To: design engineering
Subject: kick-off, automated gantry dispensing workstation

Electronics assemblers ask us for a free-standing station that lays adhesive on flat products without a person holding the needle. We will build a gantry over a belt conveyor, on its own control cabinet, 40 a year.

**Work.** Product and fixture measure up to 330 by 440 mm, stand up to 250 mm high and weigh up to 7 kg. They rest 900 to 1,100 mm above the floor. One operator loads from the rear, outside the needle's reach. The move from loading to dispensing takes 2 s at most. Trays of small parts, 115 mm wide, are pushed past by hand along one side.

**Dispensing.** The head carries a 3 kg tool, fed from a standard 30 cc barrel at 5 bar. Customers add purge and weighing points beside the work, so the needle must cover 650 by 650 mm and 250 mm of height. It travels at 600 mm/s across and 300 mm/s vertically, and returns to a taught point within 0.1 mm.

**Site.** Indoor, dry and clean. The bay is 1.7 m wide, 2.1 m long and 2.2 m high, and the topmost cover must come off inside that height. Lines are rearranged often: the station is rolled by hand, stands firm in use, and weighs no more than 750 kg. Supply is single-phase 230 V, 2.2 kW at most, and air at 6 bar. The site provides a fence round front and sides and a light curtain over the rear edge; our stop circuit must obey them. Electrical equipment follows IEC 60204-1.

**Our shop.** We build soldering and dispensing machines. Forty a year will not carry moulds, casting patterns or press tools. Fitters work with hand tools, and nothing may be drilled or reamed to match at assembly.

## Design

**What the numbers ask for**

I take 800 mm of travel on both level axes and 300 mm vertically. Limit switches 25 mm before each level buffer and 3 mm before each vertical one leave 750 x 750 x 294 mm.

My mass estimate is 42 kg for the bridge with its cross axis, 14 kg for the head, 3.5 kg for the ram and 3 kg of payload: 62.5 kg moving. The hard cases are the head at the far end of the bridge, and the drive's peak thrust.

**A bridge that rests on both sides**

A bridge overhung from one rear portal would leave the front open. Its weight would then twist the rear carriage by 42 x 9.81 x 0.55 + 20.5 x 9.81 x 0.97 = 422 N m. On rails 74 mm apart that is a couple of 5.7 kN, before any motion. So the bridge, a 50 x 120 x 5 steel tube, also rests on a single rail on a front portal.

Using the conveyor as the second axis would save a screw, but the work lies on a belt by friction and cannot hold 0.1 mm while it moves. The head therefore makes all three dispensing moves, and the work stands still.

Only the rear end is driven. A second driven screw would stop the yaw, but adds a motor, a drive and the task of keeping two axes square. I accept the yaw, about 1,000 N m at peak thrust, an estimate to be tested. On both level axes, one rail of the pair lies against a milled shoulder. Retaining compound fills the 0.15 mm at its other side, because clamping friction alone is not enough.

**One screw module, used twice**

Both level axes use the same 1,220 mm module. Less two 100 mm housings, two 25 mm buffers and a 170 mm carriage, 800 mm remain.

The screw is 16 mm with 20 mm lead. A 10 mm lead would need 3,600 rpm for 600 mm/s. The whirling limit is about 15.1 x 13.5 x 10⁷ / 1,024² = 1,940 rpm, taking a 13.5 mm root. With 20 mm lead, 600 mm/s needs 1,800 rpm.

- **X:** 750 W servo. 0.9 x 2π x 2.39 / 0.020 = 676 N rated, 2,007 N peak. The moving parts and rotor hold about 15 J at full speed, so rated thrust stops them in 15 / 676 = 22 mm and peak thrust in 15 / 2,007 = 7.5 mm. A limit stop needs the peak: it leaves 17.5 mm of the 25 mm overrun, 29 ms at 600 mm/s, for sensor and controller.
- **Y:** 400 W servo, 359 N rated, for a third of the mass.

A 7001 angular-contact pair takes the thrust at the motor end. A 6001 floats at the other, so the screw can grow.

The channel and its cover are extruded in 6063: 2 x 1.22 x 40 = 98 m of each a year. Rail grooves, housing pads and pin-hole pilots are cut in one holding. Housings, carriages and motor plates are milled from 6061. Pieces reamed apart meet on one round and one diamond pin, so nothing is reamed at assembly.

**A low head under a low ceiling**

A motor in line above the vertical screw would reach about 2.12 m, and its cover could not be lifted off under 2.2 m. I hang the 200 W motor beside the screw and join them with a 1:1 toothed belt. The hood tops out at 1,988 mm and comes free after 170 mm of lift, at 2,156 mm without its screws.

The 12 mm screw with 10 mm lead gives 339 N rated, against 6.5 x 9.81 = 64 N of weight. A spring brake on the motor holds the ram without power, but acts through the belt: if that breaks, the ram can drop, so holding it safely is missed. The brake must move to the screw itself; its room there, and any change to the hood's height under the ceiling, have to be worked out. The ram is one milled piece with a rib that reaches 40 mm from its back face.

**Moving the work, then holding it**

A flat belt on two crowned 60 mm drums slides over a stainless bed and carries one aluminium pallet. From loading to dispensing is 560 mm: 560 / 400 + 400 / 2,000 = 1.6 s. That ramp of 2 m/s² asks for a friction of 0.2 between belt and pallet. The 400 W servo with its 10:1 gearbox gives 369 N at the belt.

The belt only brings the pallet near. A coned air pin then enters a steel vee in its left edge, centres it along the belt and presses it against the right rail with about 200 N. At the loading end the pallet starts 20 mm beyond the needle's last reach.

Acetal blocks fill the belt loop beside the drums, where fingers could be drawn in. A roller track and a level outer rail carry the trays.

**Cabinet, deck and portals**

The cabinet is welded from 50 mm square tube. The legs have 5 mm walls because the hinge screws are tapped into them; the rails have 3 mm. A 10 mm steel deck, 184 kg, ties the portals together. Posts, beams and plates are sawn or laser cut and then welded; doors, end panels and the hood are laser cut and folded.

Four low-built castors of 400 kg carry 580 / 4 = 145 kg each on a level floor. If one wheel leaves it, two opposite wheels share the weight, 290 kg each, which is 40 kg too much for castors of 250 kg. As the mass is only an estimate, I rate each castor for at least half of what the brief allows, 750 / 2 = 375 kg. With the four M16 feet down, the wheels hang 8.5 mm clear.

Welded frames are not accurate, so adjustment is built in. The front beam is held by M8 screws in 12 mm holes, slots level the bridge, and shims level both modules.

**Cables, air and stopping**

Cables rise through the deck and a duct behind the right rear post into two chains of 55 mm bend radius. Nothing thicker than 5 mm runs in them, 11 diameters to the bend. The thicker X motor cables stay on the fixed portal.

The stop buttons and the site's guard have separate input circuits. Either shuts off dispensing air, calls a controlled stop, and 0.3 s later removes drive torque and cuts the brake's supply, so that it closes. Only the stop buttons also drop the mains contactor. The Y motor stays 373 mm inside the rear edge; an estimated 0.117 s stop asks for 2,000 x 0.117 = 234 mm.

**Order of building and service**

Weld and coat the frame, fit the wheels and feet, slide in the wired control plate from the fan end, hang the doors, close the ends and bolt down the deck. The conveyor, modules and vertical unit are built on the bench and lowered in. The conveyor comes first, then the portals, the X module, the bridge, the Y module, chains, head, hood and cables. Four doors open 180° for service. Belt tension is set by screws at the rear.

**Check against the brief**

- Bay: length and width met with the doors closed, 1,525 x 1,880 x 1,990 mm. The hood lifts off at 2,156 mm, which leaves 44 mm for the screw's brake; the height is to be checked again with it. A door needs 0.85 m beside the cabinet to swing, and the bay leaves 1,700 - 1,320 = 380 mm at most; whether the station may be rolled out for service must be asked of the buyer.
- Mass: met on an estimate of 580 kg; to be weighed.
- Rolling: castor load met, also on uneven floors, where two can carry 375 kg each against 400; rolling by hand to be tested. Standing firm: to be tested.
- Work size and height: met. The plate is 370 x 490 mm at 1,004 mm, and the raised needle clears it by 298 mm at the limit switch.
- 7 kg work and 3 kg tool: drive force met, 339 N against 64 N at the ram, and 369 N at the belt against 15 x 2 = 30 N plus friction for about 15 kg of pallet and work; structure to be load tested.
- Needle field: met, 750 x 750 x 294 mm; 262 mm of height remain over the pallet's tallest fitting, its sensor flag.
- Speeds: met by the drives, 600 and 300 mm/s. At 1,800 rpm the level screws need a root of at least 12.5 mm, which their maker has to confirm.
- Return within 0.1 mm: to be tested.
- Transfer: met, 1.7 s with the pin's 10 mm at 100 mm/s.
- Loading outside the needle's reach: met, by 20 mm.
- Trays: a 115 mm tray bears 16 mm on each side, with no side guide. A slip of 16 mm drops an edge, so the lane needs a guide on both sides; then to be tested.
- 30 cc barrel at 5 bar: met; barrel rated 7 bar.
- Supply: to be tested. Motors total 1,750 W and the 24 V supply 120 W, which leaves only 330 W for losses if all run at rated power at once. Air is regulated to 6 bar at most.
- Site guard: connected, but missed for the pallet; the rest to be tested. Stopping time must be measured, and the moving pallet comes within 190 mm of the light curtain, closer than the 234 mm worked out for the Y motor; its own 0.2 s ramp alone asks for 2,000 x 0.2 = 400 mm. It must come back to the loading end slowly enough to stop within 190 / 2,000 = 0.095 s, curtain and relay included, with a monitor of speed and direction in the safety circuit; that lengthens the return, not the 2 s transfer, which leads away from the hand.
- IEC 60204-1: missed for the mains wiring and two earth straps, the rest to be tested. The breaker is a C16, but the standard allows 1.5 mm² wires in a duct only 13.5 A, and less where several loaded circuits share the duct, as here. The breaker must be smaller or the wires thicker, sized for that. The Y motor plate, which would otherwise have no sure earth, has a copper strap to its motor's frame. The X motor plate and the Z motor's tension plate are also anodised and screwed to painted motors, but have no strap; each must get one, and its earth must be measured. Each cable entry in deck and rear panel is a rubber gland with a hole for every cable, where an open ring would leave gaps.
- 40 a year without moulds, patterns or press tools: met, though the module's channel and cover each need an extrusion die. Not costed.
- Nothing drilled or reamed to match at assembly: met.

Trade-offs I accept:

- The station must never run without the site's guard, and reaching in to load stops the gantry.
- The X and Y screws run close to their whirling limit.
- The front beam sags up to 370 x 1,090³ / (48 x 210,000 x 282,000) = 0.17 mm with free ends. This repeats, so heights are taught in place.
- The ram gives about 0.004 mm per newton at the needle, an estimate.
- The wiring duct's end screws are awkward to reach, and cut sheet edges need breaking by hand.

The model that follows doesn't yet show the changes I ask for to the ram's brake, the pallet's return, the tray guides, the mains wiring and the earth straps. All hold up its release.

design.py (build123d, millimetres) builds the pieces and their assembly, and ends with product, the parts list, where each made piece names the folder of its shop programs. Its other words: bodies: what moves as one, the first standing still; joins: how the copies of a body hold; joints: a tree, each at 0 in the pose drawn; stops: copies that meet at the end of a range; couples: gears, screws, belts and cables; cables: drawn only; order: each copy with the way it comes from, and how far; show: about six seconds of the product at work; carries: the load of its use; yearly: how many are made in a year; spec: the ratings, loads, sizes and flows of such a product; drives: what moves each axis; tools: tool points with their payload; unit: two parts of one bought reducer or screw. Part 1 of 5:

FILE: design.py
"""Gantry dispensing workstation: an X-Y-Z screw gantry on two portals, over a belt conveyor, on a control cabinet."""

import math
from collections import defaultdict
from contextlib import contextmanager

from build123d import *


EX, EY, EZ = Vector(1, 0, 0), Vector(0, 1, 0), Vector(0, 0, 1)
ORIGIN = [(0, 0, 0)]
CUT = Mode.SUBTRACT


def pm(half, about=0):
    """The pair of values on either side of a middle."""
    return (about - half, about + half)


def grid(xs, ys, zs):
    """Every point that the given values make."""
    xs, ys, zs = (v if hasattr(v, "__iter__") else (v,) for v in (xs, ys, zs))
    return [(x, y, z) for x in xs for y in ys for z in zs]


def square(side, z=0, x=0, y=0):
    return grid(pm(side / 2, x), pm(side / 2, y), z)


def shifted(points, x=0, y=0, z=0):
    return [(p[0] + x, p[1] + y, p[2] + z) for p in points]


# Metric screws
PITCH = {3: 0.5, 4: 0.7, 5: 0.8, 6: 1, 8: 1.25, 10: 1.5, 16: 2}
TAP_DRILL = {3: 2.5, 4: 3.3, 5: 4.2, 6: 5, 8: 6.8, 10: 8.5, 16: 14}
CLEAR = {3: 3.4, 4: 4.5, 5: 5.5, 6: 6.6, 8: 9, 10: 11}
COUNTERBORE = {4: 8, 5: 9.5, 6: 11, 8: 15}
CAP_HEAD = {3: (5.5, 2.5), 4: (7, 3), 5: (8.5, 4), 6: (10, 5), 8: (13, 6)}  # diameter, key
BUTTON_HEAD = {3: (5.7, 2), 4: (7.6, 2.5), 5: (9.5, 3), 6: (10.5, 4)}
SUNK_HEAD = 2.24  # ISO 10642, in diameters
DOWEL_D, DOWEL_TIGHT, DOWEL_SLIP, DOWEL_L, DOWEL_SEAT = 5, 4.98, 5.02, 16, 10  # the tight hole holds the pin, the slip hole goes over it
LEAD_IN = 0.5
BEARING_PRESS = 0.01  # m5 journals, and half of it, k5, in the 688; outer rings slide in H7 seats
NIP, FLOAT = 0.3, 0.5  # a thrust pair stands proud, so that its retainer clamps it; room behind a floating ring

# What is left under the heads in counterbores, and under the screws of bought parts
M5_GRIP, M6_GRIP, SLOT_GRIP, HEAD_GRIP, END_GRIP = 6.5, 8, 9, 13, 3
TAIL_GRIP, CLAMP_GRIP, CROSS_GRIP, RISER_GRIP, GEARBOX_GRIP, GEAR_MOUNT_GRIP = 22, 15, 35, 62, 8, 30
EAR_T, CASTOR_T, FAN_T, CHAIN_FLOOR, DIN_T, FOOT_NUT_H, WASHER_T = 2, 5, 25, 3, 1, 14.8, 1

# Cabinet: the origin lies on the floor, under the corner between fan side and door side
WIDTH, LENGTH = 1320, 1780
DECK_Z, DECK_T = 800, 10
TUBE, TUBE_WALL, LEG_WALL = 50, 3, 5
FRAME_BOTTOM, FRAME_TOP = 130, DECK_Z - DECK_T
FRAME_H, FRAME_MID = FRAME_TOP - FRAME_BOTTOM, (FRAME_TOP + FRAME_BOTTOM) / 2
OPENING_H = FRAME_H - 2 * TUBE
SHEET = 1.5
FLOOR_Z = FRAME_BOTTOM + TUBE
INNER_RAIL_Y = pm(390, LENGTH / 2)
CORNER_PLATE = (130, 260, 16)
FOOT_D = 115
CASTOR_AT = (88, 205)
CASTOR_HOLES = grid(pm(26), pm(36), 0)
LUG, LUG_T = 40, 10
LUG_AT = grid(pm(WIDTH / 2 - TUBE - LUG / 2, WIDTH / 2), (240, 680, 1100, 1400), 0)
MULLION, UPRIGHT = (5, 80), (10, 40)
PANEL_W, PANEL_H, PANEL_DEPTH = WIDTH - 2 * TUBE - 4, OPENING_H - 4, 25
PANEL_TAB, TAB_HOLE_X, TAB_HOLE_D, TAB_Z = (40, 4, 30), 24, 7, pm(150)  # the wide holes take up the weldment's error
BUSH_L, WIDE_WASHER_T, PANEL_BUSHES = 25, 1.2, grid(pm(WIDTH / 2 - TUBE - TAB_HOLE_X), TAB_Z, SHEET)
DOOR_W, DOOR_DEPTH, DOOR_GAP = 837, 20, 2
DOOR_Y = TUBE + DOOR_GAP + DOOR_W / 2
HINGE_X, HINGE_Y, HINGE_Z = -7, 51, pm(183)
HINGE_H, HINGE_REACH, HINGE_HOLE, HINGE_HOLE_Z = 76, 30, 19, pm(22)
LOCK_Y, LOCK_WINDOW, LOCK_HOLE_Z = 785, (26, 100), pm(58)
DOOR_FOAM, MULLION_X = (6, 30, 500), DOOR_DEPTH + 4  # a locked door squeezes the foam by a third
CAM_Z, CAM_T, CAM_W, CAM_SQUARE, CAM_RAMP = MULLION_X + MULLION[0] + 0.05, 4, 28, 7, (9, 3)
DOOR_EARTH, LEG_EARTH_X, FRAME_EARTH_Z, DECK_EARTH = (-DOOR_W / 2, 0, 12), 35, -262, (500, 1400)
FAN_AT, FAN_SIZE, FAN_PITCH, FAN_OPENING = (330, 101), 140, 124.5, 124  # from the panel's middle: right, down
MAINS_AT, FAN_EARTH_AT, FAN_SOCKET_AT, FAN_SOCKET_HOLES = (556, 229), (556, 195), (513, 49), grid(pm(23), 0, 0)
FILTER_AT, FILTER_WINDOW, FILTER_PITCH = (-300, -100), 125, 140
ISOLATOR_AT, ISOLATOR_PITCH, REAR_STOP_AT, RESET_AT, INTERLOCK_AT = (450, 170), 48, (320, 200), (260, 200), (200, 200)
REGULATOR_AT, REGULATOR_HOLES, REGULATOR_PORT = (-120, 150), grid(pm(23), 0, 0), (20, 0, 32)
VALVE_BLOCK, VALVE_BLOCK_AT, VALVE_BLOCK_HOLES, AIR_WAY = (110, 50, 44), (0, 150), grid(pm(39), 0, 0), (0, 40)
VALVE_BLOCK_PORTS = {"lead": -30, "pin": -10, "pilot": 10, "barrel": 30}
EARTH_STUD = (300, PANEL_H / 2, 15)
BUTTON_HOLE = 22.3  # IEC 60947-5-1 push button
FLOOR_SADDLE_Y = range(400, 1400, 325)

# Portals
POST_DEPTH, POST_WALL, FOOT_T, CAP_T = 100, 4, 12, 3
POST_Z = DECK_Z + FOOT_T
FRONT_Y, FRONT_POST_X, FRONT_W, FRONT_TOP = 100, (25, 1155), 40, 1595
FRONT_POST_L = FRONT_TOP - FRONT_W - POST_Z
FRONT_BEAM_X = (FRONT_POST_X[0] - FRONT_W / 2 + CAP_T, FRONT_POST_X[1] + FRONT_W / 2 - CAP_T)
FRONT_FOOT_HOLES = [*grid(48, (-38, 14, 66), 0), (-8, 66, 0)]
CLEAT, CLEAT_HOLE_Y = (90, 40, 8), (-30, 0, 30)
CLEAT_HOLE_D, CLEAT_WASHER_T, NUT_BAR = 12, 4, (84, 30, 8)  # the wide holes set the front rail parallel to the X module
REAR_Y, REAR_POST_X, REAR_W, REAR_BEAM_H, REAR_TOP = 1240, (40, 1190), 60, 50, 1550
REAR_POST_L = REAR_TOP - REAR_BEAM_H - POST_Z
REAR_BEAM_X = (REAR_POST_X[0] - REAR_W / 2 + CAP_T, REAR_POST_X[1] + REAR_W / 2 - CAP_T)
SEAT_W, SEAT_T, SHIM_T = 80, 8, 2
BEAM_SADDLE_X, MOTOR_LEAD_Z = (60, 330, 720, 1050), 1515
TRUNK, TRUNK_Z, TRUNK_HOLE_Z = (60, 80, 580), 900, (60, 520)
LAMP_X, LAMP_L, LAMP_HOLE_X, LAMP_LEAD_X, LAMP_LEAD_D = 318, 245, pm(131), 490, 12
TOWER_AT, TOWER_HOLES, TOWER_PLATE_T = (1203, 77), grid(pm(16), 0, 0), 6
TOWER_KNUCKLE_Z = 38
TOWER_PLATE_HOLES = grid((-75, -45), 0, 0)
POST_WAY, POST_WAY_D = (FRONT_POST_X[1], 118), 20  # cables inside the right front post

# Profile rail and block, size 15
RAIL_W, RAIL_H, RAIL_PITCH, RAIL_GRIP = 15, 12.5, 60, 7.2
LONG_RAIL, SHORT_RAIL = 1000, 420
BLOCK_L, BLOCK_W, BLOCK_H, BLOCK_PITCH = 57, 34, 24, 26
BLOCK_GRIP = 7
# The second rail of a pair, and its blocks, lie against their grooves' inner shoulders; the first is set parallel to it
GROOVE_ROOM, SHOULDER = (pm(0.5), (0, 0.15)), 2  # keyway retaining compound fills the gap at the outer shoulder, and takes the yaw that way
FRONT_RAIL_X, RAIL_SEAT_W, RAIL_SEAT_T = 515, 30, 6

# Screw module, for X and Y: x runs from the motor end, z up from the base
MODULE_L, MODULE_W, MODULE_H = 1220, 120, 70
BASE_T, SIDE_T, SIDE_H, COVER_W, COVER_H, COVER_T = 10, 5, 30, 113, 22, 2
WEB_T, BAND_T, BAND_Y = 9.5, 12.5, 27  # as extruded: the floor's middle, and the two bands in which the seats are milled
AXIS_H, RAIL_Y, LEAD, STROKE = 32, pm(37), 20, 800
MOUNT_X, MOUNT_Y, MOUNT_GRIP = range(130, 1091, 240), pm(18), 4.5
HOUSING_L, HOUSING_W, HOUSING_WALL = 100, 108, 20
HOUSING_SCREWS, HOUSING_DOWELS = grid((30, 70), pm(38), 41), grid(50, pm(38), BASE_T)
COVER_SCREWS = grid(50, pm(38), MODULE_H)
END_SCREWS, END_DOWELS = grid(0, pm(47), (18, 58)), grid(0, pm(47), 38)
BUFFER_AT, BUFFER_D, BUFFER_L = grid(HOUSING_L, pm(35), 50), 25, 25
THRUST, TAIL = (12, 28, 16), (12, 28, 8)  # 7001 pair and 6001: bore, outside, width
THRUST_X, TAIL_X = HOUSING_L + NIP, MODULE_L - HOUSING_L + 4  # the screw's shoulders
RETAINER, RETAINER_T, RETAINER_PITCH = 42, 4, 30
MOTOR_PLATE_T, END_PLATE_T = 12, 8
SADDLE_L, SADDLE_W, SADDLE_Z = 170, 144, (BASE_T + BLOCK_H, 78)
SADDLE_BLOCK_X, SADDLE_WING, SADDLE_HUMP = pm(56), 46, 65
LEDGE_X, LEDGE_Y = pm(54), pm(65)
BRIDGE_SCREW_X = (*pm(30), *LEDGE_X, *pm(76))
NUT_BLOCK, NUT_X = (40, 52, 42), -15
NUT = (16, 28, 48, 40, 57)  # 1620 ball nut: screw, body, flange, over the flats, length
NUT_FLANGE_T, NUT_HOLES = 10, grid(0, pm(13.4), pm(13.4))
NUT_BLOCK_HOLES = grid((12, 32), pm(21), NUT_BLOCK[2] / 2)
SENSOR_Z, SENSOR_T, SENSOR_L, SENSOR_EAR, SENSOR_SPOT = 20, 10.5, 28, 5.5, 9
FLAG_HOLE_X, FLAG_Z, FLAG_W, FLAG_T = pm(8), 54, 30, 4  # the flag covers a limit all the way to the buffer
OVERRUN, Z_OVERRUN, HOME_IN = 25, 3, 50  # from a limit's switch point to the buffer, and to the home sensor
LIMIT_X = pm(STROKE / 2 - OVERRUN + FLAG_W / 2, MODULE_L / 2 - SENSOR_SPOT)
SENSOR_X = (LIMIT_X[0], LIMIT_X[0] + HOME_IN, LIMIT_X[1])

# Servo flanges: frame, length, pilot, square of the bolts, bolt, flange, shaft, shaft length
SERVO_750 = (80, 160, 70, 63.6, 6, 10, 19, 35)
SERVO_400 = (60, 115, 50, 49.5, 5, 7, 14, 30)
SERVO_200 = (60, 130, 50, 49.5, 5, 7, 14, 30)  # with brake
SOCKET_H, ENCODER_SOCKET, BRAKE_SOCKET, POWER_SOCKET = 15, 12, 32, 52  # from the motor's rear end
STRAP_REACH, STRAP_T = 14, 1  # the earth strap from a screw of the Y motor to its plate

X_AT, Y_AT = 270, 550
Y_MODULE_END = 1280
X_RANGE = pm(STROKE / 2, MODULE_L / 2 - X_AT)
Y_RANGE = pm(STROKE / 2, Y_MODULE_END - MODULE_L / 2 - Y_AT)
Z_RANGE, FEED_STROKE = (-295, 5), 900

# Bridge
X_MODULE_Z = REAR_TOP + SEAT_T + SHIM_T
BRIDGE_W, BRIDGE_H, BRIDGE_WALL, BRIDGE_FOOT_GRIP = 50, 120, 5, 5.5
BRIDGE_X, BRIDGE_Y = pm(BRIDGE_W / 2, 115), (70, 1310)
Y_MODULE_X = BRIDGE_X[1] + SHIM_T
BRIDGE_Z = X_MODULE_Z + SADDLE_Z[1] + FOOT_T + BRIDGE_H / 2
SLIDER_X, SLIDER_T, SIDE_PLATE_T, FRONT_PLATE_T = 112, 15, 12, 10
SLIDER_TOP = FRONT_TOP + RAIL_SEAT_T + BLOCK_H + SLIDER_T
SIDE_FOOT_Y, SIDE_SLOTS = pm(25), grid(0, (10, 85), (35, 85))  # from the rail and the slider's top
FRONT_PLATE_HOLES = grid(0, BRIDGE_Y[0] - FRONT_Y - FRONT_PLATE_T / 2, (24, 94))
BRIDGE_COVER, BRIDGE_COVER_AT, BRIDGE_COVER_POSTS = (760, 84, 41), (605, 1692), grid((-330, 0, 330), 0, 0)

# Cable chains: x runs from the bend to the fixed end, z up from the tray
LINK, LINK_H, CHAIN_W, CHAIN_R, CHAIN_RISE = 35, 28, 60, 55, 142
CHAIN_SPAN = 2 * CHAIN_R
RUN_LINKS, X_LINKS, Y_LINKS = 25, 2, 6
CHAIN_HOLE_Y, CHAIN_HOLE_IN = pm(12), 12
TRAY_X, TRAY_Y, TRAY_T = (-25, 905), (-45, 35), 2
TRAY_HOLES = grid((60, 450, 840), TRAY_Y[0], 18)
X_CHAIN_AT, Y_CHAIN_AT = (75, 1370, BRIDGE_Z + BRIDGE_H / 2 - CHAIN_RISE), (BRIDGE_X[0] + TRAY_Y[0], 250, 1737)
BRACKET_T, BRACKET_W, BRACKET_HOLE_X = 4, 80, pm(25)
ARM_T, X_ARM_HOLES = 4, grid(sum(BRIDGE_X) / 2, (1260, 1295), 0)

# Head: from the middle of the Y saddle's face
Z_BASE_T, Z_BASE_W, Z_BASE_Z, Z_FLOOR = 20, 126, (-220, 213), 10
Z_RAIL_Y, Z_RAIL_Z, Z_BLOCK_Z = pm(38), -5, (171, 111)
Z_AXIS_X, Z_LEAD = 27, 10
Z_THRUST, Z_TAIL = (10, 26, 16), (8, 16, 5)  # 7000 pair and 688
Z_NUT, Z_NUT_Z, Z_NUT_BLOCK_H = (12, 24, 40, 30, 45), 190, 40
Z_NUT_PLAY = 0.4  # the nut finds the screw's line at the top of the stroke; then the ram is lowered and the flange screwed tight
Z_NUT_HOLES, Z_NUT_BLOCK_HOLES = grid(0, pm(13.9), pm(8)), grid(0, pm(15), (-34, -22))
Z_BUFFER_L, Z_BUFFER_AT = 5, grid(50, pm(30), 0)
TAIL_Z = Z_NUT_Z - Z_NUT_BLOCK_H + Z_RANGE[0] - Z_BUFFER_L
TAIL_HOLES, TAIL_BUFFERS = grid(0, pm(14), -22), grid(0, pm(14), 0)
HEAD_PLATE_T, HEAD_PLATE_X = 20, (-157, 60)
HEAD_TOP = Z_BASE_Z[1] + HEAD_PLATE_T
HEAD_SCREWS, HEAD_DOWELS = grid(10, pm(52), 0), grid(10, pm(35), 0)
BELT_CENTRES, PULLEY_D, PULLEY_H, PULLEY_Z = 80, 30.7, 20, HEAD_TOP + 10  # HTD 5M, 20 teeth, belt 260
Z_MOTOR_X, TENSION_PLATE_T, TENSION_SLOTS = Z_AXIS_X - BELT_CENTRES, 6, grid(pm(20), pm(45), 0)
Z_SENSOR_X, Z_FLAG_Z = 12, 183
LIMIT_Z = pm((Z_RANGE[1] - Z_RANGE[0]) / 2 - Z_OVERRUN + FLAG_W / 2, Z_FLAG_Z + sum(Z_RANGE) / 2 - SENSOR_SPOT)
Z_SENSOR_Z = (LIMIT_Z[1], LIMIT_Z[1] - HOME_IN, LIMIT_Z[0])
RAM_X, RAM_T, RAM_Z, RAM_EAR = Z_BASE_T + BLOCK_H, 12, (-195, 203), 75
RIB_W, RIB_H, RIB_Z = 20, 40, (-135, 115)
RIB_ENDS = ((27, (-163.5, RIB_Z[0])), (24, (RIB_Z[1], 195)))  # lower behind the valve, and under the hood
CLAMP_Z, CLAMP_SPAN, CLAMP_Y, CLAMP_BACK, CLAMP_FRONT, CLAMP_GAP = -182, (-8, 18), pm(32), 28, 22, 1
CLAMP_SCREWS, CLAMP_SEAT_SCREWS = grid(0, pm(24), sum(CLAMP_SPAN) / 2), grid(0, pm(13), (-2, 12))
VALVE_D, SYRINGE_D, SYRINGE_Y, SYRINGE_PLAY, THUMB_L, VALVE_DROP, NEEDLE_L = 32, 26, 55, 0.4, 12, 80, 148  # on the lower buffer the needle ends 1 over the work plate
PORT_X, AIR_PORT_Z, FLUID_PORT_Z, SYRINGE_Z = 36, -24, -60, (-80, 62)
TOOL_X = RAM_X + RAM_T + CLAMP_BACK
SOLENOID, SOLENOID_Z, SOLENOID_HOLES, SOLENOID_PORTS = (22, 18, 80), -85, grid(0, 0, (-18, 4)), {"out": -32, "in": 18, "lead": 32}
STANDOFF_L = 40
HOOD, HOOD_T, HOOD_X, HOOD_POSTS = (236, 200, 150), 2.5, -45, grid((-140, 35), pm(50), 0)
HOOD_TOP = HEAD_TOP + STANDOFF_L + HOOD_T
HOSE_PORT, Y_ARM_POSTS = (76, 224), grid((-140, -120), (-30, 10), 0)
HOSE_ARM_AT, HOSE_ARM_T, HOSE_POST_W, HOSE_END_W = (70, -HOOD[1] / 2 - 8, 178), 16, 20, 12
HOSE_POST_HOLES, HOSE_ROD_Z, HOSE_ROD_L, HOSE_ROLLER = grid(-10, HOSE_ARM_T / 2, (-25, 26)), (15, 37), 105, (26, 95)

# Conveyor: x from its middle, z from the drums' axes
CONVEYOR_X, DRUM_Z, DRUM_Y = 661, 960, (65, 1715)
PROFILE_W, PROFILE_H, PROFILE_Y = 40, 120, (130, 1655)
INNER = 259
OUTER, PROFILE_X = INNER + PROFILE_W, INNER + PROFILE_W / 2
SLOT = [(4.1, 0), (4.1, 4.5), (10, 4.5), (10, 7), (4.5, 13)]  # 40 series, slot 8: half width, depth
CHEEK_T, CHEEK_Y, CHEEK_Z, CHEEK_HOLES = 16, (-36, 160), (-85, 60), grid(0, (90, 140), (-PROFILE_W, 0))
CROSS_T, CROSS_H, CROSS_HOLE_Z, CROSS_PEG_Z, CROSS_PEG_D = 15, 80, (-70, -25), pm(7), 4.2
DRUM_D, DRUM_NECK, DRUM_L, DRUM_BEARING = 60, 25, 500, (20, 42, 12)  # 6004
CROWN, CROWN_L = 0.6, 80
BELT_W, BELT_T = 472, 2
BELT_TOP = DRUM_D / 2 + BELT_T
NIP_BLOCK_L, NIP_BLOCK_Y, NIP_BLOCK_GAP, NIP_BLOCK_HOLES = 70, (16, 56), 1.5, grid(0, 47, pm(14))
BED_T, BED_SCREW_Y = 2, (220, 670, 1120, 1560)
PALLET, PALLET_Y = (2 * INNER - 1, 500, 6), 440
WORK_PLATE, WORK_X, WORK_HOLES, WORK_DOWELS = (370, 490, 6), -66, grid(pm(150), pm(225), 0), grid(0, pm(225), 0)
FIXTURE_HOLES = grid(range(-150, 151, 100), range(-200, 201, 100), 0)
STOP, STOP_L, STOP_BUFFER_L, STOP_BUFFER_AT = 20, 36, 10, (-10, 0, -4)
PALLET_KEY = 100  # the right front stop stands this far into a notch, so that the pallet goes home only one way round
HANDLE_X, HANDLE_HOLES = 133, grid(0, pm(64), 0)
STATION, PIN_Z, PIN_D, PIN_STROKE, PIN_SEATED = 340, 36, 10, 15, 9.6  # the feed at which the pallet is located and dispensed on
CYLINDER, CYLINDER_L, CYLINDER_BORE, CYLINDER_HOLES, PISTON_Z, NOSE_D = 40, 54, 25, square(26), (-40, -30), 16
LOCATOR, LOCATOR_GRIP, LOCATOR_HOLES = (90, 44, 10), 5, grid(pm(34), PROFILE_W - PIN_Z, 0)
NOSE_L, PIN_HOLE, PIN_HOLE_D = LOCATOR[2] + PROFILE_W - 0.5, (-PROFILE_W / 2, PALLET_Y + STATION, PIN_Z), NOSE_D + 1
VEE, VEE_MOUTH, VEE_ANGLE, VEE_HOLES = (36, 50, 5), 12, 60, grid(25.5, pm(16), 0)
VEE_SCREWS = shifted(VEE_HOLES, -PALLET[0] / 2 - WORK_X)
PALLET_FLAG, FLAG_POST_L = (242, -120), 35
FEED_SENSORS = (OVERRUN - FLAG_W / 2, STATION, FEED_STROKE - OVERRUN + FLAG_W / 2)
RISER, RISER_X, RISER_HOLE_X, RISER_DECK_Y = (65, 60), -184, pm(18), 58
CROSS_Y = DRUM_Y[0] + CHEEK_Y[0] - CROSS_T / 2
SKID, SKID_Y, SKID_POST_Y, SKID_HOLES = (70, 390, 12), 275, pm(120), grid(44, pm(170), 0)
STUD_OUT, PILLAR_D, PILLAR_L = 12, 16, DRUM_Z - PROFILE_H / 2 - DECK_Z - SKID[2]
STAND_Y, STAND_L, STAND_HOLE_Y, STAND_HOLE_X = 1300, 300, pm(120), 32
LANE_ARM_Y, LANE_Z, LANE_Y, TRACK_X, LANE_RAIL_X = (300, 850, 1400), 25, (54, 1746), 338, 449
LANE_ARM_T, LANE_SCREW_Y = 6, [y + dy for y in LANE_ARM_Y for dy in BRACKET_HOLE_X]
ROLLERS = grid(0, range(LANE_Y[0] + 36, LANE_Y[1], 60), 26)
READER_AT, READER_H, READER_HOLES, READER_BAR = (201, 1475), 98, grid(pm(15), 0, 0), (70, 10)  # beside the work, over the pallet's bare margin
READER_FEET = grid(PROFILE_X, pm(25, READER_AT[1]), PROFILE_H / 2)
JACK_Y, JACK_Z, JACK_L = DRUM_Y[1] - CHEEK_Y[1] - 15, -14, 20
GEAR_MOUNT, GEAR_MOUNT_L, GEAR_MOUNT_PITCH = 80, 68, 68
GEAR_MOUNT_DOWELS, FEED_COUPLING_D, FEED_COUPLING_Z, CLAMP_KEY_Z = grid(pm(GEAR_MOUNT_PITCH / 2), 22, 0), 44, 6, (9, 39)
GEARBOX_L, GEARBOX_PILOT, GEAR_RATIO = 80, 40, 10
GEARBOX_HOLES = [*grid(pm(26), 0, 0), *grid(0, pm(26), 0)]
GUARD, GUARD_X, GUARD_TOP = (400, 120, 185), 95, 1020
GUARD_POSTS = [(-75, 0, 0), *grid(155, pm(48), 0)]

# Console and holes for cables in the deck
CONSOLE, CONSOLE_AT, CONSOLE_POSTS = (150, 280, PILLAR_L + 1), (1228, 1590), grid(pm(58), pm(123), 0)
SCREEN_WINDOW, SCREEN_Y, CONSOLE_BUTTONS = (93, 119), 40, grid(pm(28), -80, 0)
SCREEN_HOLES = grid(pm(54), pm(50), 0)
MAIN_WAY, FEED_WAY, CONSOLE_WAY = (REAR_POST_X[1], X_CHAIN_AT[1]), (130, 1690), (1220, 1560)
READER_WAY, PIN_WAY = (CONVEYOR_X + OUTER + 9, READER_AT[1]), (310, PIN_HOLE[1])
STOP_BOX, STOP_BOX_H, STOP_BOX_AT, STOP_BOX_HOLES = 68, 60, [(113, 300), (1258, 185)], [(-25, 25, 0), (25, -25, 0)]
MAIN_WAY_D, WAY_D, WAY_CLIP = 64, 32, 45
GLAND_CABLES = {  # x and y from the gland's middle, and the cable's diameter
    "Main gland": [(-12, 0, 6), (-12, -8, 6), (-12, -16, 4), (-4, -16, 4), *((-4, y, 5) for y in (-8, 0, 8, 16)), *((4, y, 4) for y in (-16, -8, 0, 8, 16))],
    "Feed gland": [(-5, 0, 5), (5, 0, 5)],
    "Console gland": [(-7, 0, 4), (0, 0, 5), (7, 0, 4)],
    "Reader gland": [(-3, 0, 4), (3, 0, 5)],
    "Post gland": [(-4, 0, 4), (3, 0, 5)],
    "Pin gland": [(-3, 0, 4), (3, 0, 4)],
    "Stop gland": [(0, 0, 4)],
    "Air gland": square(5, 4),
}

# Control plate: x toward the fan, y up, z out of its face
CONTROL_PLATE, CONTROL_X, CONTROL_HOLE_Z = (840, 500, 4), 398, pm(220)
DUCT, DUCT_PITCH, DUCT_HOLES = (780, 60, 60), 15, grid((-352, 8, 352), 0, 0)
DRIVE, DRIVE_AT, DRIVE_HOLES = (48, 150, 140), grid((-330, -255, -180, -105), 150, 0), [(30, 60, 0), (-30, -60, 0)]
DRIVE_STO_Y, DRIVE_LOGIC_Y = -20, 10  # plugs on a drive's face
CONTROLLER, CONTROLLER_AT, CONTROLLER_HOLES = (150, 110, 55), (45, 130), grid(pm(82), 0, 0)
BOARD, BOARD_AT, BOARD_HOLES, BOARD_POST_L = (180, 70, 1.6), (270, 125), grid((-85, 0, 85), pm(30), 0), 10
BOARD_PLUGS = {"supply": (-74, -27), "safe": (-59, -27), "brake": (-44, -27), "tower": (-15, -27), "light": (22, -27), "valve": (45, -27), "air": (60, -27), "commands": (-30, 27)}
DIN_L, DIN_AT, DIN_HOLES = 480, (-135, -140), grid((-225, 0, 225), 0, 0)
TERMINALS, SAFETY_RELAY, SUPPLY, CONTACTOR, BREAKER = (165, 60, 48), (67.5, 100, 110), (63, 125, 113), (45, 78, 86), (36, 84, 72)
TERMINALS_X, RELAY_X, SUPPLY_X, CONTACTOR_X, BREAKER_X = -270, -150, -75, 0, 60
MAINS_FILTER, MAINS_FILTER_AT, MAINS_FILTER_HOLES = (50, 85, 45), (165, -140), grid(pm(32), 0, 0)
EARTH_BAR, EARTH_BAR_AT, EARTH_BAR_HOLES = (156, 12, 8), (285, -90), grid(pm(71), 0, 0)
EARTH_POINTS = dict(zip(("rear panel", "deck", "frame", "control plate", "drives", "supply", "filter", "fan panel", "inlet"), range(-60, 61, DUCT_PITCH)))
EARTH_AT, FRAME_EARTH = (-360, -75), (CONTROL_X + CONTROL_PLATE[2], INNER_RAIL_Y[1], FRAME_MID + FRAME_EARTH_Z)
PLUG_L, PLUG_Z = 10, 30


# Features


def aim(at, way):
    """The place at a point whose z points along way."""
    return Plane(origin=at, z_dir=way).location


def frame(at, x, z):
    return Plane(origin=at, x_dir=x, z_dir=z).location


def block(x, y, z, mode=Mode.ADD):
    """A box between three pairs of limits."""
    with Locations((sum(x) / 2, sum(y) / 2, sum(z) / 2)):
        Box(abs(x[1] - x[0]), abs(y[1] - y[0]), abs(z[1] - z[0]), mode=mode)


def slab(x, y, z, radius, mode=Mode.ADD):
    """A box whose upright edges are rounded."""
    with BuildSketch(Plane.XY.offset(z[0])) as outline:
        with Locations((sum(x) / 2, sum(y) / 2)):
            RectangleRounded(x[1] - x[0], y[1] - y[0], radius)
    extrude(outline.sketch, z[1] - z[0], mode=mode)


def prism(plane, corners, span, radius=0, mode=Mode.ADD):
    """A polygon, extruded over span along the plane's normal."""
    with BuildSketch(plane.offset(span[0])) as outline:
        Polygon(*corners, align=None)
        if radius:
            fillet(outline.vertices(), radius)
    extrude(outline.sketch, span[1] - span[0], dir=plane.z_dir, mode=mode)


def turned(*profile):
    """A profile of (diameter, z), revolved about z."""
    with BuildSketch(Plane.XZ) as half:
        Polygon(*[(d / 2, z) for d, z in profile], align=None)
    revolve(half.sketch, Axis.Z)


def boss(points, way, d, length, mode=Mode.ADD):
    with Locations(*[aim(p, way) for p in points]):
        Cylinder(d / 2, length, align=(Align.CENTER, Align.CENTER, Align.MIN), mode=mode)


def hexagon(across, z, mode=Mode.ADD):
    with BuildSketch(Plane.XY.offset(z[0])) as outline:
        RegularPolygon(across / 2, 6, major_radius=False)
    extrude(outline.sketch, z[1] - z[0], mode=mode)


def drill(points, way, d, depth):
    boss(points, way, d, depth, CUT)


def sink(points, way, top, d):
    """A 90 degree cone at the mouth of a hole."""
    with Locations(*[aim(p, way) for p in points]):
        Cone(top / 2, d / 2, (top - d) / 2, align=(Align.CENTER, Align.CENTER, Align.MIN), mode=CUT)


def tap(points, way, m, depth):
    """A blind thread, drilled three pitches deeper."""
    drill(points, way, m, depth)
    drill(points, way, TAP_DRILL[m], depth + 3 * PITCH[m])


def counterbore(points, way, m, thickness, grip):
    drill(points, way, CLEAR[m], thickness)
    drill(points, way, COUNTERBORE[m], thickness - grip)


def countersink(points, way, m, thickness):
    drill(points, way, CLEAR[m], thickness)
    sink(points, way, SUNK_HEAD * m, CLEAR[m])


def seat(points, way, d, depth):
    """A reamed or bored hole with a lead-in."""
    drill(points, way, d, depth)
    sink(points, way, d + 2 * LEAD_IN, d)


def slots(plane, points, length, width, depth, angle=0):
    with BuildSketch(plane) as outline:
        with Locations(*points):
            SlotOverall(length, width, rotation=angle)
    extrude(outline.sketch, depth, mode=CUT)


def box_tube(plane, w, h, wall, span):
    with BuildSketch(plane.offset(span[0])) as section:
        RectangleRounded(w, h, 1.5 * wall)
        RectangleRounded(w - 2 * wall, h - 2 * wall, wall / 2, mode=CUT)
    extrude(section.sketch, span[1] - span[0])


def folded(plane, path, t, span):
    """Sheet whose middle follows a square-cornered path, bent to an inside radius of one thickness."""
    path = [Vector(p) for p in path]
    lefts = [EZ.cross((b - a).normalized()) * t / 2 for a, b in zip(path, path[1:])]
    mitres = [lefts[0], *(a + b for a, b in zip(lefts, lefts[1:])), lefts[-1]]
    with BuildSketch(plane.offset(span[0])) as section:
        Polygon(*[p - m for p, m in zip(path, mitres)], *[p + m for p, m in zip(path, mitres)][::-1], align=None)
        for corner, a, b in zip(path[1:], lefts, lefts[1:]):
            inward = (a + b) * math.copysign(1, a.cross(b).Z)
            fillet(section.vertices().sort_by_distance(corner + inward)[0], t)
            fillet(section.vertices().sort_by_distance(corner - inward)[0], 2 * t)
    extrude(section.sketch, span[1] - span[0], dir=plane.z_dir)


def pan(length, width, depth, t=SHEET):
    """A sheet with its outer face on z = 0 and four flanges up, relieved at the corners."""
    for plane, across, along in ((Plane.XZ, length, width), (Plane.YZ, width, length)):
        a, b = pm((across - t) / 2)
        folded(plane, [(a, depth), (a, t / 2), (b, t / 2), (b, depth)], t, pm(along / 2 - 2 * t - 0.5))


def closed_pan(length, width, depth, t):
    """A pan whose flanges along x run on over the corners."""
    pan(length, width, depth, t)
    for y in pm((width - t) / 2):
        block(pm(length / 2), pm(t / 2, y), (3 * t, depth))


def slot_profile(cells, span):
    """40 series aluminium profile along y, so many cells high."""
    centres = [PROFILE_W * (k - (cells - 1) / 2) for k in range(cells)]
    groove = [(w, PROFILE_W / 2 - d) for w, d in SLOT[::-1]] + [(-w, PROFILE_W / 2 - d) for w, d in SLOT]
    faces = [(centres[-1], 0), (centres[0], 180), *((z, turn) for z in centres for turn in pm(90))]
    with BuildSketch(Plane.XZ.offset(-span[1])) as section:
        RectangleRounded(PROFILE_W, PROFILE_W * cells, 2)
        with Locations(*[Location((0, z), turn) for z, turn in faces]):
            Polygon(*groove, align=None, mode=CUT)
        with Locations(*[(0, z) for z in centres]):
            Circle(TAP_DRILL[8] / 2, mode=CUT)
        for z in centres[1:]:
            with Locations((0, z - PROFILE_W / 2)):
                RectangleRounded(33, 14, 2, mode=CUT)
    extrude(section.sketch, span[1] - span[0])


def rail_holes(length, middle=0):
    count = (length - 30) // RAIL_PITCH + 1
    return [middle + RAIL_PITCH * (k - (count - 1) / 2) for k in range(count)]


def grooves(width):
    """The two walls of each groove for a module's rails or blocks."""
    return [(y - width / 2 + low, y + width / 2 + high) for y, (low, high) in zip(RAIL_Y, GROOVE_ROOM)]


def both_ends(points):
    """Points at a module's motor end, and their twins at the far end."""
    return [*points, *((MODULE_L - x, -y, z) for x, y, z in points)]


def both_sides(points):
    """Points on the conveyor's right side, and their twins on the left."""
    return [*points, *((-x, y, z) for x, y, z in points)]


def level(points, z):
    return [(x, y, z) for x, y, *_ in points]


def chain_holes(links, z):
    return grid(links * LINK - CHAIN_HOLE_IN, CHAIN_HOLE_Y, z)


# Holes that the deck shares with what stands on it
PORTAL_SCREWS = [p for x in FRONT_POST_X for p in shifted(FRONT_FOOT_HOLES, x, FRONT_Y)]
REAR_FOOT_HOLES = grid(pm(24), pm(66), 0)
REAR_PORTAL_SCREWS = [p for x in REAR_POST_X for p in shifted(REAR_FOOT_HOLES, x, REAR_Y)]
SKID_SCREWS = shifted(both_sides(shifted(SKID_HOLES, PROFILE_X, SKID_Y)), CONVEYOR_X)
STAND_SCREWS = shifted(both_sides(grid(OUTER + STAND_HOLE_X, STAND_HOLE_Y, 0)), CONVEYOR_X, STAND_Y)
RISER_SCREWS = shifted(grid(RISER_HOLE_X, RISER_DECK_Y, 0), CONVEYOR_X + RISER_X)
GUARD_STUDS = shifted(GUARD_POSTS, GUARD_X, DRUM_Y[1])
CONSOLE_STUDS = shifted(CONSOLE_POSTS, *CONSOLE_AT)
STOP_BOX_SCREWS = [p for at in STOP_BOX_AT for p in shifted(STOP_BOX_HOLES, *at)]
BRACKET_X = [X_CHAIN_AT[0] + x for x, _, _ in TRAY_HOLES]
BRACKET_Z = REAR_TOP - REAR_BEAM_H / 2
HEAD_AT = (Y_MODULE_X + SADDLE_Z[1], Y_AT, BRIDGE_Z)


# Cabinet


def make_leg():
    with BuildPart() as leg:
        box_tube(Plane.XY, TUBE, TUBE, LEG_WALL, pm(FRAME_H / 2))
        drill(grid(-TUBE / 2, HINGE_Y - HINGE_HOLE - TUBE / 2, [z + dz for z in HINGE_Z for dz in HINGE_HOLE_Z]), EX, 5, LEG_WALL)
        drill([(LEG_EARTH_X - TUBE / 2, TUBE / 2, 0)], -EY, 4, LEG_WALL)
    return leg.part


def make_long_rail():
    with BuildPart() as rail:
        box_tube(Plane.XZ, TUBE, TUBE, TUBE_WALL, pm(LENGTH / 2 - TUBE))
    return rail.part


def make_cross_rail():
    with BuildPart() as rail:
        box_tube(Plane.YZ, TUBE, TUBE, TUBE_WALL, pm(WIDTH / 2 - TUBE))
    return rail.part


def make_corner_plate():
    w, length, t = CORNER_PLATE
    with BuildPart() as plate:
        slab((0, w), (0, length), pm(t / 2), 5)
        drill([(TUBE / 2, TUBE / 2, t / 2)], -EZ, 16, t)
        drill(shifted(CASTOR_HOLES, *CASTOR_AT, t / 2), -EZ, 8, t)
    return plate.part


def make_deck_lug():
    with BuildPart() as lug:
        block(pm(LUG / 2), pm(LUG / 2), (-LUG_T, 0))
        drill(ORIGIN, -EZ, 10, LUG_T)
    return lug.part


def make_panel_tab():
    length, t, h = PANEL_TAB
    with BuildPart() as tab:
        block((0, length), (0, t), pm(h / 2))
        drill([(TAB_HOLE_X, 0, 0)], EY, TAB_HOLE_D, t)
    return tab.part


def make_mullion():
    with BuildPart() as bar:
        Box(*MULLION, OPENING_H)
    return bar.part


def make_upright():
    with BuildPart() as bar:
        block((0, UPRIGHT[0]), pm(UPRIGHT[1] / 2), (SHEET - OPENING_H / 2, OPENING_H / 2))
        drill(grid(0, 0, CONTROL_HOLE_Z), EX, 6, UPRIGHT[0])
        drill([(0, 0, FRAME_EARTH_Z)], EX, 4, UPRIGHT[0])
    return bar.part


def make_floor_pan():
    with BuildPart() as floor:
        slab(pm(WIDTH / 2 - 32), pm(LENGTH / 2 - TUBE - 0.5), (0, SHEET), 3)
    return floor.part


def make_deck():
    with BuildPart() as deck:
        slab((0, WIDTH), (0, LENGTH), (-DECK_T, 0), 5)
        countersink(LUG_AT, -EZ, 10, DECK_T)
        drill(PORTAL_SCREWS + REAR_PORTAL_SCREWS + SKID_SCREWS + STAND_SCREWS + RISER_SCREWS, -EZ, 8, DECK_T)
        drill(GUARD_STUDS + CONSOLE_STUDS, -EZ, 6, DECK_T)
        drill([DECK_EARTH, *STOP_BOX_SCREWS], -EZ, 4, DECK_T)
        drill([MAIN_WAY], -EZ, MAIN_WAY_D, DECK_T)
        drill([FEED_WAY, CONSOLE_WAY, READER_WAY], -EZ, WAY_D, DECK_T)
        drill([POST_WAY, PIN_WAY, *STOP_BOX_AT], -EZ, POST_WAY_D, DECK_T)
    return deck.part


def make_fan_panel():
    with BuildPart() as panel:
        pan(PANEL_W, PANEL_H, PANEL_DEPTH)
        drill([FAN_AT], EZ, FAN_OPENING, SHEET)
        drill(square(FAN_PITCH, 0, *FAN_AT) + shifted(FAN_SOCKET_HOLES, *FAN_SOCKET_AT) + [FAN_EARTH_AT], EZ, CLEAR[4], SHEET)
        drill([MAINS_AT], EZ, BUTTON_HOLE, SHEET)
    return panel.part


def make_rear_panel():
    with BuildPart() as panel:
        pan(PANEL_W, PANEL_H, PANEL_DEPTH)
        slab(pm(FILTER_WINDOW / 2, FILTER_AT[0]), pm(FILTER_WINDOW / 2, FILTER_AT[1]), (0, SHEET), 3, CUT)
        drill(square(FILTER_PITCH, 0, *FILTER_AT) + square(ISOLATOR_PITCH, 0, *ISOLATOR_AT), EZ, CLEAR[4], SHEET)
        drill([ISOLATOR_AT], EZ, 42, SHEET)
        drill([REAR_STOP_AT, RESET_AT], EZ, BUTTON_HOLE, SHEET)
        drill([INTERLOCK_AT], EZ, 16.5, SHEET)
        drill(shifted(REGULATOR_HOLES, *REGULATOR_AT) + shifted(VALVE_BLOCK_HOLES, *VALVE_BLOCK_AT), EZ, CLEAR[4], SHEET)
        drill([AIR_WAY], EZ, POST_WAY_D, SHEET)
        drill([EARTH_STUD], -EY, 4, SHEET)  # for a self-clinching stud
    return panel.part


def make_door():
    lock = LOCK_Y - DOOR_Y
    with BuildPart() as door:
        pan(DOOR_W, PANEL_H, DOOR_DEPTH)
        drill(grid(HINGE_Y + HINGE_HOLE - DOOR_Y, [z + dz for z in HINGE_Z for dz in HINGE_HOLE_Z], 0), EZ, CLEAR[5], SHEET)
        slab(pm(LOCK_WINDOW[0] / 2, lock), pm(LOCK_WINDOW[1] / 2), (0, SHEET), 2, CUT)
        drill(grid(lock, LOCK_HOLE_Z, 0), EZ, CLEAR[4], SHEET)
        drill([DOOR_EARTH], EX, 4, SHEET)  # for a self-clinching stud
    return door.part


def make_control_plate():
    w, h, t = CONTROL_PLATE
    with BuildPart() as plate:
        slab(pm(w / 2), pm(h / 2), (-t, 0), 5)
        drill(grid([y - LENGTH / 2 for y in INNER_RAIL_Y], CONTROL_HOLE_Z, 0), -EZ, CLEAR[6], t)
        drill([p for at in DRIVE_AT for p in shifted(DRIVE_HOLES, *at)] + DUCT_HOLES + [EARTH_AT], -EZ, 4, t)
        for holes, at in ((CONTROLLER_HOLES, CONTROLLER_AT), (DIN_HOLES, DIN_AT), (MAINS_FILTER_HOLES, MAINS_FILTER_AT), (EARTH_BAR_HOLES, EARTH_BAR_AT)):
            drill(shifted(holes, *at), -EZ, 4, t)
        drill(shifted(BOARD_HOLES, *BOARD_AT), -EZ, 3, t)
    return plate.part


def make_output_board():
    with BuildPart() as board:
        slab(pm(BOARD[0] / 2), pm(BOARD[1] / 2), (0, BOARD[2]), 2)
        drill(BOARD_HOLES, EZ, 3.2, BOARD[2])
    return board.part


def make_console():
    with BuildPart() as console:
        closed_pan(*CONSOLE, SHEET)
        slab(pm(SCREEN_WINDOW[0] / 2), pm(SCREEN_WINDOW[1] / 2, SCREEN_Y), (0, SHEET), 1, CUT)
        drill(CONSOLE_BUTTONS, EZ, BUTTON_HOLE, SHEET)
        drill(CONSOLE_POSTS, EZ, CLEAR[6], SHEET)
        drill(shifted(SCREEN_HOLES, y=SCREEN_Y), EZ, CLEAR[4], SHEET)
    return console.part


# Portals


def make_front_post():
    with BuildPart() as post:
        box_tube(Plane.XY, FRONT_W, POST_DEPTH, POST_WALL, (0, FRONT_POST_L))
        drill(grid(FRONT_W / 2, CLEAT_HOLE_Y, FRONT_POST_L - CLEAT[1] / 2), -EX, CLEAR[8], POST_WALL)
    return post.part


def make_front_foot():
    with BuildPart() as foot:
        slab((-25, 65), (-56, 80), (0, FOOT_T), 5)
        drill(FRONT_FOOT_HOLES, EZ, CLEAR[8], FOOT_T)
        drill([(0, POST_WAY[1] - FRONT_Y)], EZ, POST_WAY_D, FOOT_T)
    return foot.part


def make_front_beam():
    with BuildPart() as beam:
        box_tube(Plane.YZ, POST_DEPTH, FRONT_W, POST_WALL, FRONT_BEAM_X)
        drill(grid(rail_holes(LONG_RAIL, FRONT_RAIL_X), 0, FRONT_W / 2), -EZ, 4, POST_WALL)
        drill(shifted(TOWER_PLATE_HOLES, TOWER_AT[0], TOWER_AT[1] - FRONT_Y, FRONT_W / 2), -EZ, 4, POST_WALL)
        drill([(POST_WAY[0], POST_WAY[1] - FRONT_Y, FRONT_W / 2)], -EZ, POST_WAY_D, FRONT_W)
        drill(shifted(grid(LAMP_HOLE_X, POST_DEPTH / 2, 0), LAMP_X), -EY, 4, POST_WALL)
        drill([(LAMP_LEAD_X, POST_DEPTH / 2, 0)], -EY, LAMP_LEAD_D, POST_WALL)
    return beam.part


def make_rail_seat():
    """Its face and the shoulder that the rail lies against are milled once it is welded on."""
    with BuildPart() as bar:
        block(pm(LONG_RAIL / 2), pm(RAIL_SEAT_W / 2), (0, RAIL_SEAT_T))
        block(pm(LONG_RAIL / 2), (RAIL_W / 2, RAIL_SEAT_W / 2), (RAIL_SEAT_T, RAIL_SEAT_T + SHOULDER))
        drill(grid(rail_holes(LONG_RAIL), 0, 0), EZ, 4, RAIL_SEAT_T)
    return bar.part


def make_cleat():
    with BuildPart() as cleat:
        block((0, CLEAT[2]), pm(CLEAT[0] / 2), pm(CLEAT[1] / 2))
        drill(grid(0, CLEAT_HOLE_Y, 0), EX, CLEAT_HOLE_D, CLEAT[2])
    return cleat.part


def make_nut_bar():
    with BuildPart() as bar:
        block((-NUT_BAR[2], 0), pm(NUT_BAR[0] / 2), pm(NUT_BAR[1] / 2))
        drill(grid(0, CLEAT_HOLE_Y, 0), -EX, 8, NUT_BAR[2])
    return bar.part


def beam_cap(height):
    with BuildPart() as cap:
        slab(pm(POST_DEPTH / 2), pm(height / 2), (0, CAP_T), 1.5 * POST_WALL)
    return cap.part


def make_front_cap():
    return beam_cap(FRONT_W)


def make_rear_cap():
    return beam_cap(REAR_BEAM_H)


def make_tower_plate():
    with BuildPart() as plate:
        slab((-87, 42), pm(22), (0, TOWER_PLATE_T), 5)
        drill(TOWER_PLATE_HOLES + TOWER_HOLES, EZ, CLEAR[4], TOWER_PLATE_T)
    return plate.part


def make_rear_post():
    with BuildPart() as post:
        box_tube(Plane.XY, REAR_W, POST_DEPTH, POST_WALL, (0, REAR_POST_L))
        drill(shifted(grid(0, POST_DEPTH / 2, TRUNK_HOLE_Z), z=TRUNK_Z - POST_Z), -EY, 4, POST_WALL)
    return post.part


def make_rear_foot():
    with BuildPart() as foot:
        slab(pm(38), pm(80), (0, FOOT_T), 5)
        drill(REAR_FOOT_HOLES, EZ, CLEAR[8], FOOT_T)
        drill(ORIGIN, EZ, POST_WAY_D, FOOT_T)  # vent
    return foot.part


def make_rear_beam():
    with BuildPart() as beam:
        box_tube(Plane.YZ, POST_DEPTH, REAR_BEAM_H, POST_WALL, REAR_BEAM_X)
        drill(grid([x + dx for x in BRACKET_X for dx in BRACKET_HOLE_X], POST_DEPTH / 2, 0), -EY, 4, POST_WALL)
    return beam.part


def make_module_seat():
    with BuildPart() as bar:
        block(REAR_BEAM_X, pm(SEAT_W / 2), (0, SEAT_T))
        drill(grid(MOUNT_X, MOUNT_Y, 0), EZ, 5, SEAT_T)
    return bar.part


# Screw module


def make_shim():  # a pack of leaves that levels a module on its weldment, drawn and cut as one
    with BuildPart() as shim:
        slab(pm(20), pm(SEAT_W / 2), (0, SHIM_T), 3)
        slots(Plane.XY, grid(15, MOUNT_Y, 0), 36, 6, SHIM_T)
    return shim.part


def module_channel():
    a, b = MODULE_W / 2, MODULE_W / 2 - SIDE_T
    half = [(a, 0), (a, SIDE_H), (b, SIDE_H), (b, BAND_T), (BAND_Y, BAND_T), (BAND_Y, WEB_T)]
    prism(Plane.YZ, half + [(-y, z) for y, z in half[::-1]], (0, MODULE_L), 0.8)

def make_module_body():
    """Rails and housings stand on one milled plane."""
    pad = (MODULE_L - LONG_RAIL) / 2
    with BuildPart() as body:
        module_channel()
        for x in (0, MODULE_L):
            slab(pm(pad, x), pm(HOUSING_W / 2 + 0.1), (BASE_T, BAND_T), 6.5, CUT)
        for walls in grooves(RAIL_W):
            block((0, MODULE_L), walls, (BASE_T, BAND_T), CUT)
        drill(grid(rail_holes(LONG_RAIL, MODULE_L / 2), RAIL_Y, 0), EZ, 4, BASE_T)
        counterbore(grid(MOUNT_X, MOUNT_Y, WEB_T), -EZ, 5, WEB_T, MOUNT_GRIP)
        drill(level(both_ends(HOUSING_SCREWS), 0), EZ, 6, BASE_T)
        seat(both_ends(HOUSING_DOWELS), -EZ, DOWEL_TIGHT, BASE_T)
        sink(level(both_ends(HOUSING_DOWELS), 0), EZ, DOWEL_TIGHT + 2 * LEAD_IN, DOWEL_TIGHT)
        for side in pm(1):
            drill(grid(SENSOR_X, side * MODULE_W / 2, SENSOR_Z), -side * EY, 3, SIDE_T)
    return body.part


def make_module_cover():
    a, b, low, under = COVER_W / 2, COVER_W / 2 - COVER_T, MODULE_H - COVER_H, MODULE_H - COVER_T
    with BuildPart() as cover:
        prism(Plane.YZ, [(-a, low), (-b, low), (-b, under), (b, under), (b, low), (a, low), (a, MODULE_H), (-a, MODULE_H)], (0, MODULE_L), 0.5)
        drill(both_ends(COVER_SCREWS), -EZ, CLEAR[4], COVER_T)
    return cover.part


def make_bearing_housing():
    top, face = MODULE_H - COVER_T, [(HOUSING_L, 0, AXIS_H)]
    with BuildPart() as housing:
        block((0, HOUSING_L), pm(HOUSING_W / 2), (BASE_T, top))
        slab((-20, HOUSING_L - HOUSING_WALL), pm(25), (BASE_T, top), 11, CUT)  # room for the coupling
        seat(face, -EX, THRUST[1], THRUST[2] - NIP)
        drill(face, -EX, 24, HOUSING_WALL)
        tap(grid(HOUSING_L, pm(RETAINER_PITCH / 2), pm(RETAINER_PITCH / 2, AXIS_H)), -EX, 4, 10)
        tap(BUFFER_AT, -EX, 6, 14)
        counterbore(level(HOUSING_SCREWS, top), -EZ, 6, top - BASE_T, HOUSING_SCREWS[0][2] - BASE_T)
        seat(HOUSING_DOWELS, EZ, DOWEL_SLIP, DOWEL_SEAT)
        tap(level(COVER_SCREWS, top), -EZ, 4, 10)
        tap(END_SCREWS, EX, 5, 12)
        seat(END_DOWELS, EX, DOWEL_TIGHT, DOWEL_SEAT)
    return housing.part


def make_bearing_retainer():
    with BuildPart() as retainer:
        slab(pm(RETAINER / 2), pm(RETAINER / 2), (0, RETAINER_T), 4)
        drill(ORIGIN, EZ, 23, RETAINER_T)
        drill(square(RETAINER_PITCH), EZ, CLEAR[4], RETAINER_T)
    return retainer.part


def motor_plate(servo, z, strap_at=()):
    _, _, pilot, bolts, m, *_ = servo
    with BuildPart() as plate:
        block((-MOTOR_PLATE_T, 0), pm(MODULE_W / 2), z)
        seat([(-MOTOR_PLATE_T, 0, AXIS_H)], EX, pilot, 4)  # the servo flange's pilot
        drill([(0, 0, AXIS_H)], -EX, 44, MOTOR_PLATE_T)
        drill(grid(0, pm(bolts / 2), pm(bolts / 2, AXIS_H)), -EX, m, MOTOR_PLATE_T)
        counterbore(shifted(END_SCREWS, -MOTOR_PLATE_T), EX, 5, MOTOR_PLATE_T, M5_GRIP)
        seat(END_DOWELS, -EX, DOWEL_SLIP, MOTOR_PLATE_T)
        if strap_at:
            tap(strap_at, EX, 4, 8)
    return plate.part


def make_x_motor_plate():
    return motor_plate(SERVO_750, pm(SERVO_750[0] / 2 + 1, AXIS_H))


def make_y_motor_plate():
    bolt = SERVO_400[3] / 2
    return motor_plate(SERVO_400, (0, MODULE_H), [(-MOTOR_PLATE_T, bolt + STRAP_REACH, AXIS_H - bolt)])


def make_end_plate():
    with BuildPart() as plate:
        block((-END_PLATE_T, 0), pm(MODULE_W / 2), (0, MODULE_H))
        counterbore(shifted(END_SCREWS, -END_PLATE_T), EX, 5, END_PLATE_T, END_GRIP)
    return plate.part


def make_saddle():
    bottom, top = SADDLE_Z
    lips, roof = bottom - SHOULDER, AXIS_H + NUT_BLOCK[2] / 2
    with BuildPart() as saddle:
        block(pm(SADDLE_L / 2), pm(SADDLE_W / 2), (lips, top))
        for walls in grooves(BLOCK_W):
            block(pm(SADDLE_L / 2), walls, (lips, bottom), CUT)
        block(pm(SADDLE_L / 2), pm(COVER_W / 2 + 1.5), (SADDLE_WING, top), CUT)  # the cover passes between the ledges
        block(pm(SADDLE_L / 2), pm(45), (SADDLE_WING, SADDLE_HUMP))
        block(pm(SADDLE_L / 2), pm(16), (lips, roof), CUT)
        slab(pm(31), pm(35), (lips, roof), 8.5, CUT)
        feet = [p for x in SADDLE_BLOCK_X for y in RAIL_Y for p in square(BLOCK_PITCH, SADDLE_HUMP, x, y)]
        counterbore(feet, -EZ, 4, SADDLE_HUMP - bottom, BLOCK_GRIP)
        counterbore(level(shifted(NUT_BLOCK_HOLES, NUT_X), SADDLE_HUMP), -EZ, 5, SADDLE_HUMP - roof, M5_GRIP)
        tap(grid(BRIDGE_SCREW_X, LEDGE_Y, top), -EZ, 6, 15)
        seat(grid(0, LEDGE_Y, top), -EZ, DOWEL_TIGHT, DOWEL_SEAT)
        tap(grid(FLAG_HOLE_X, SADDLE_W / 2, FLAG_Z), -EY, 3, 9)
        tap(grid(FLAG_HOLE_X, -SADDLE_W / 2, FLAG_Z), EY, 3, 9)
    return saddle.part


def make_nut_block():
    with BuildPart() as holder:
        block((0, NUT_BLOCK[0]), pm(NUT_BLOCK[1] / 2), pm(NUT_BLOCK[2] / 2))
        seat(ORIGIN, EX, NUT[1], NUT_BLOCK[0])
        tap(NUT_HOLES, EX, 5, 12)
        tap(NUT_BLOCK_HOLES, -EZ, 5, 12)
    return holder.part


def make_sensor_flag():
    with BuildPart() as flag:
        slab(pm(FLAG_W / 2), (-44, 6), (0, FLAG_T), 2)
        drill(grid(FLAG_HOLE_X, 0, 0), EZ, CLEAR[3], FLAG_T)
    return flag.part


# Bridge


def make_bridge_beam():
    with BuildPart() as beam:
        box_tube(Plane.ZX, BRIDGE_H, BRIDGE_W, BRIDGE_WALL, BRIDGE_Y)
        drill(grid(BRIDGE_W / 2, [Y_MODULE_END - x for x in MOUNT_X], MOUNT_Y), -EX, 5, BRIDGE_WALL)
        drill(shifted(SIDE_SLOTS, -BRIDGE_W / 2, FRONT_Y, SLIDER_TOP - BRIDGE_Z), EX, 5, BRIDGE_WALL)
        drill([(-BRIDGE_W / 2, Y_CHAIN_AT[1] + x, Y_CHAIN_AT[2] + z - BRIDGE_Z) for x, _, z in TRAY_HOLES], EX, 4, BRIDGE_WALL)
        drill([(0, y, BRIDGE_H / 2) for _, y, _ in X_ARM_HOLES], -EZ, 5, BRIDGE_WALL)
        drill([(-BRIDGE_W / 2, BRIDGE_COVER_AT[0] + x, BRIDGE_COVER_AT[1] - BRIDGE_Z) for x, _, _ in BRIDGE_COVER_POSTS], EX, 4, BRIDGE_WALL)
    return beam.part


def make_bridge_foot():
    with BuildPart() as foot:
        slab((BRIDGE_X[0] - X_AT - 6, SADDLE_L / 2), pm(SADDLE_W / 2 + 2), (0, FOOT_T), 5)
        counterbore(grid(BRIDGE_SCREW_X, LEDGE_Y, FOOT_T), -EZ, 6, FOOT_T, BRIDGE_FOOT_GRIP)
        seat(grid(0, LEDGE_Y, 0), EZ, DOWEL_SLIP, FOOT_T)
    return foot.part


def make_bridge_cover():
    with BuildPart() as cover:
        closed_pan(*BRIDGE_COVER, SHEET)
        drill(BRIDGE_COVER_POSTS, EZ, CLEAR[4], SHEET)
    return cover.part


def make_slider_plate():
    with BuildPart() as plate:
        slab((-67, 53), pm(POST_DEPTH / 2), (0, SLIDER_T), 3)
        counterbore(square(BLOCK_PITCH, SLIDER_T), -EZ, 4, SLIDER_T, BLOCK_GRIP)
        counterbore(grid(BRIDGE_X[0] - SIDE_PLATE_T / 2 - SLIDER_X, SIDE_FOOT_Y, 0), EZ, 6, SLIDER_T, M6_GRIP)
    return plate.part


def make_side_plate():
    with BuildPart() as plate:
        block((-SIDE_PLATE_T, 0), (-45, 120), (0, 110))
        slots(Plane.YZ, [p[1:] for p in SIDE_SLOTS], 20, CLEAR[5], -SIDE_PLATE_T, 90)  # they level the bridge
        drill(FRONT_PLATE_HOLES, -EX, CLEAR[5], SIDE_PLATE_T)
        tap(grid(-SIDE_PLATE_T / 2, SIDE_FOOT_Y, 0), EZ, 6, 14)
    return plate.part


def make_front_plate():
    with BuildPart() as plate:
        block((0, BRIDGE_W - 0.5), pm(FRONT_PLATE_T / 2, FRONT_PLATE_HOLES[0][1]), (0, BRIDGE_Z + BRIDGE_H / 2 - SLIDER_TOP))
        tap(FRONT_PLATE_HOLES, EX, 5, 10)
    return plate.part


def make_chain_tray():
    a, b = TRAY_Y[0] + TRAY_T / 2, TRAY_Y[1] - TRAY_T / 2
    with BuildPart() as tray:
        folded(Plane.YZ, [(a, 28), (a, -TRAY_T / 2), (b, -TRAY_T / 2), (b, 11)], TRAY_T, TRAY_X)
        drill(TRAY_HOLES, EY, CLEAR[4], TRAY_T)
        drill(chain_holes(RUN_LINKS, 0), -EZ, CLEAR[4], TRAY_T)
    return tray.part
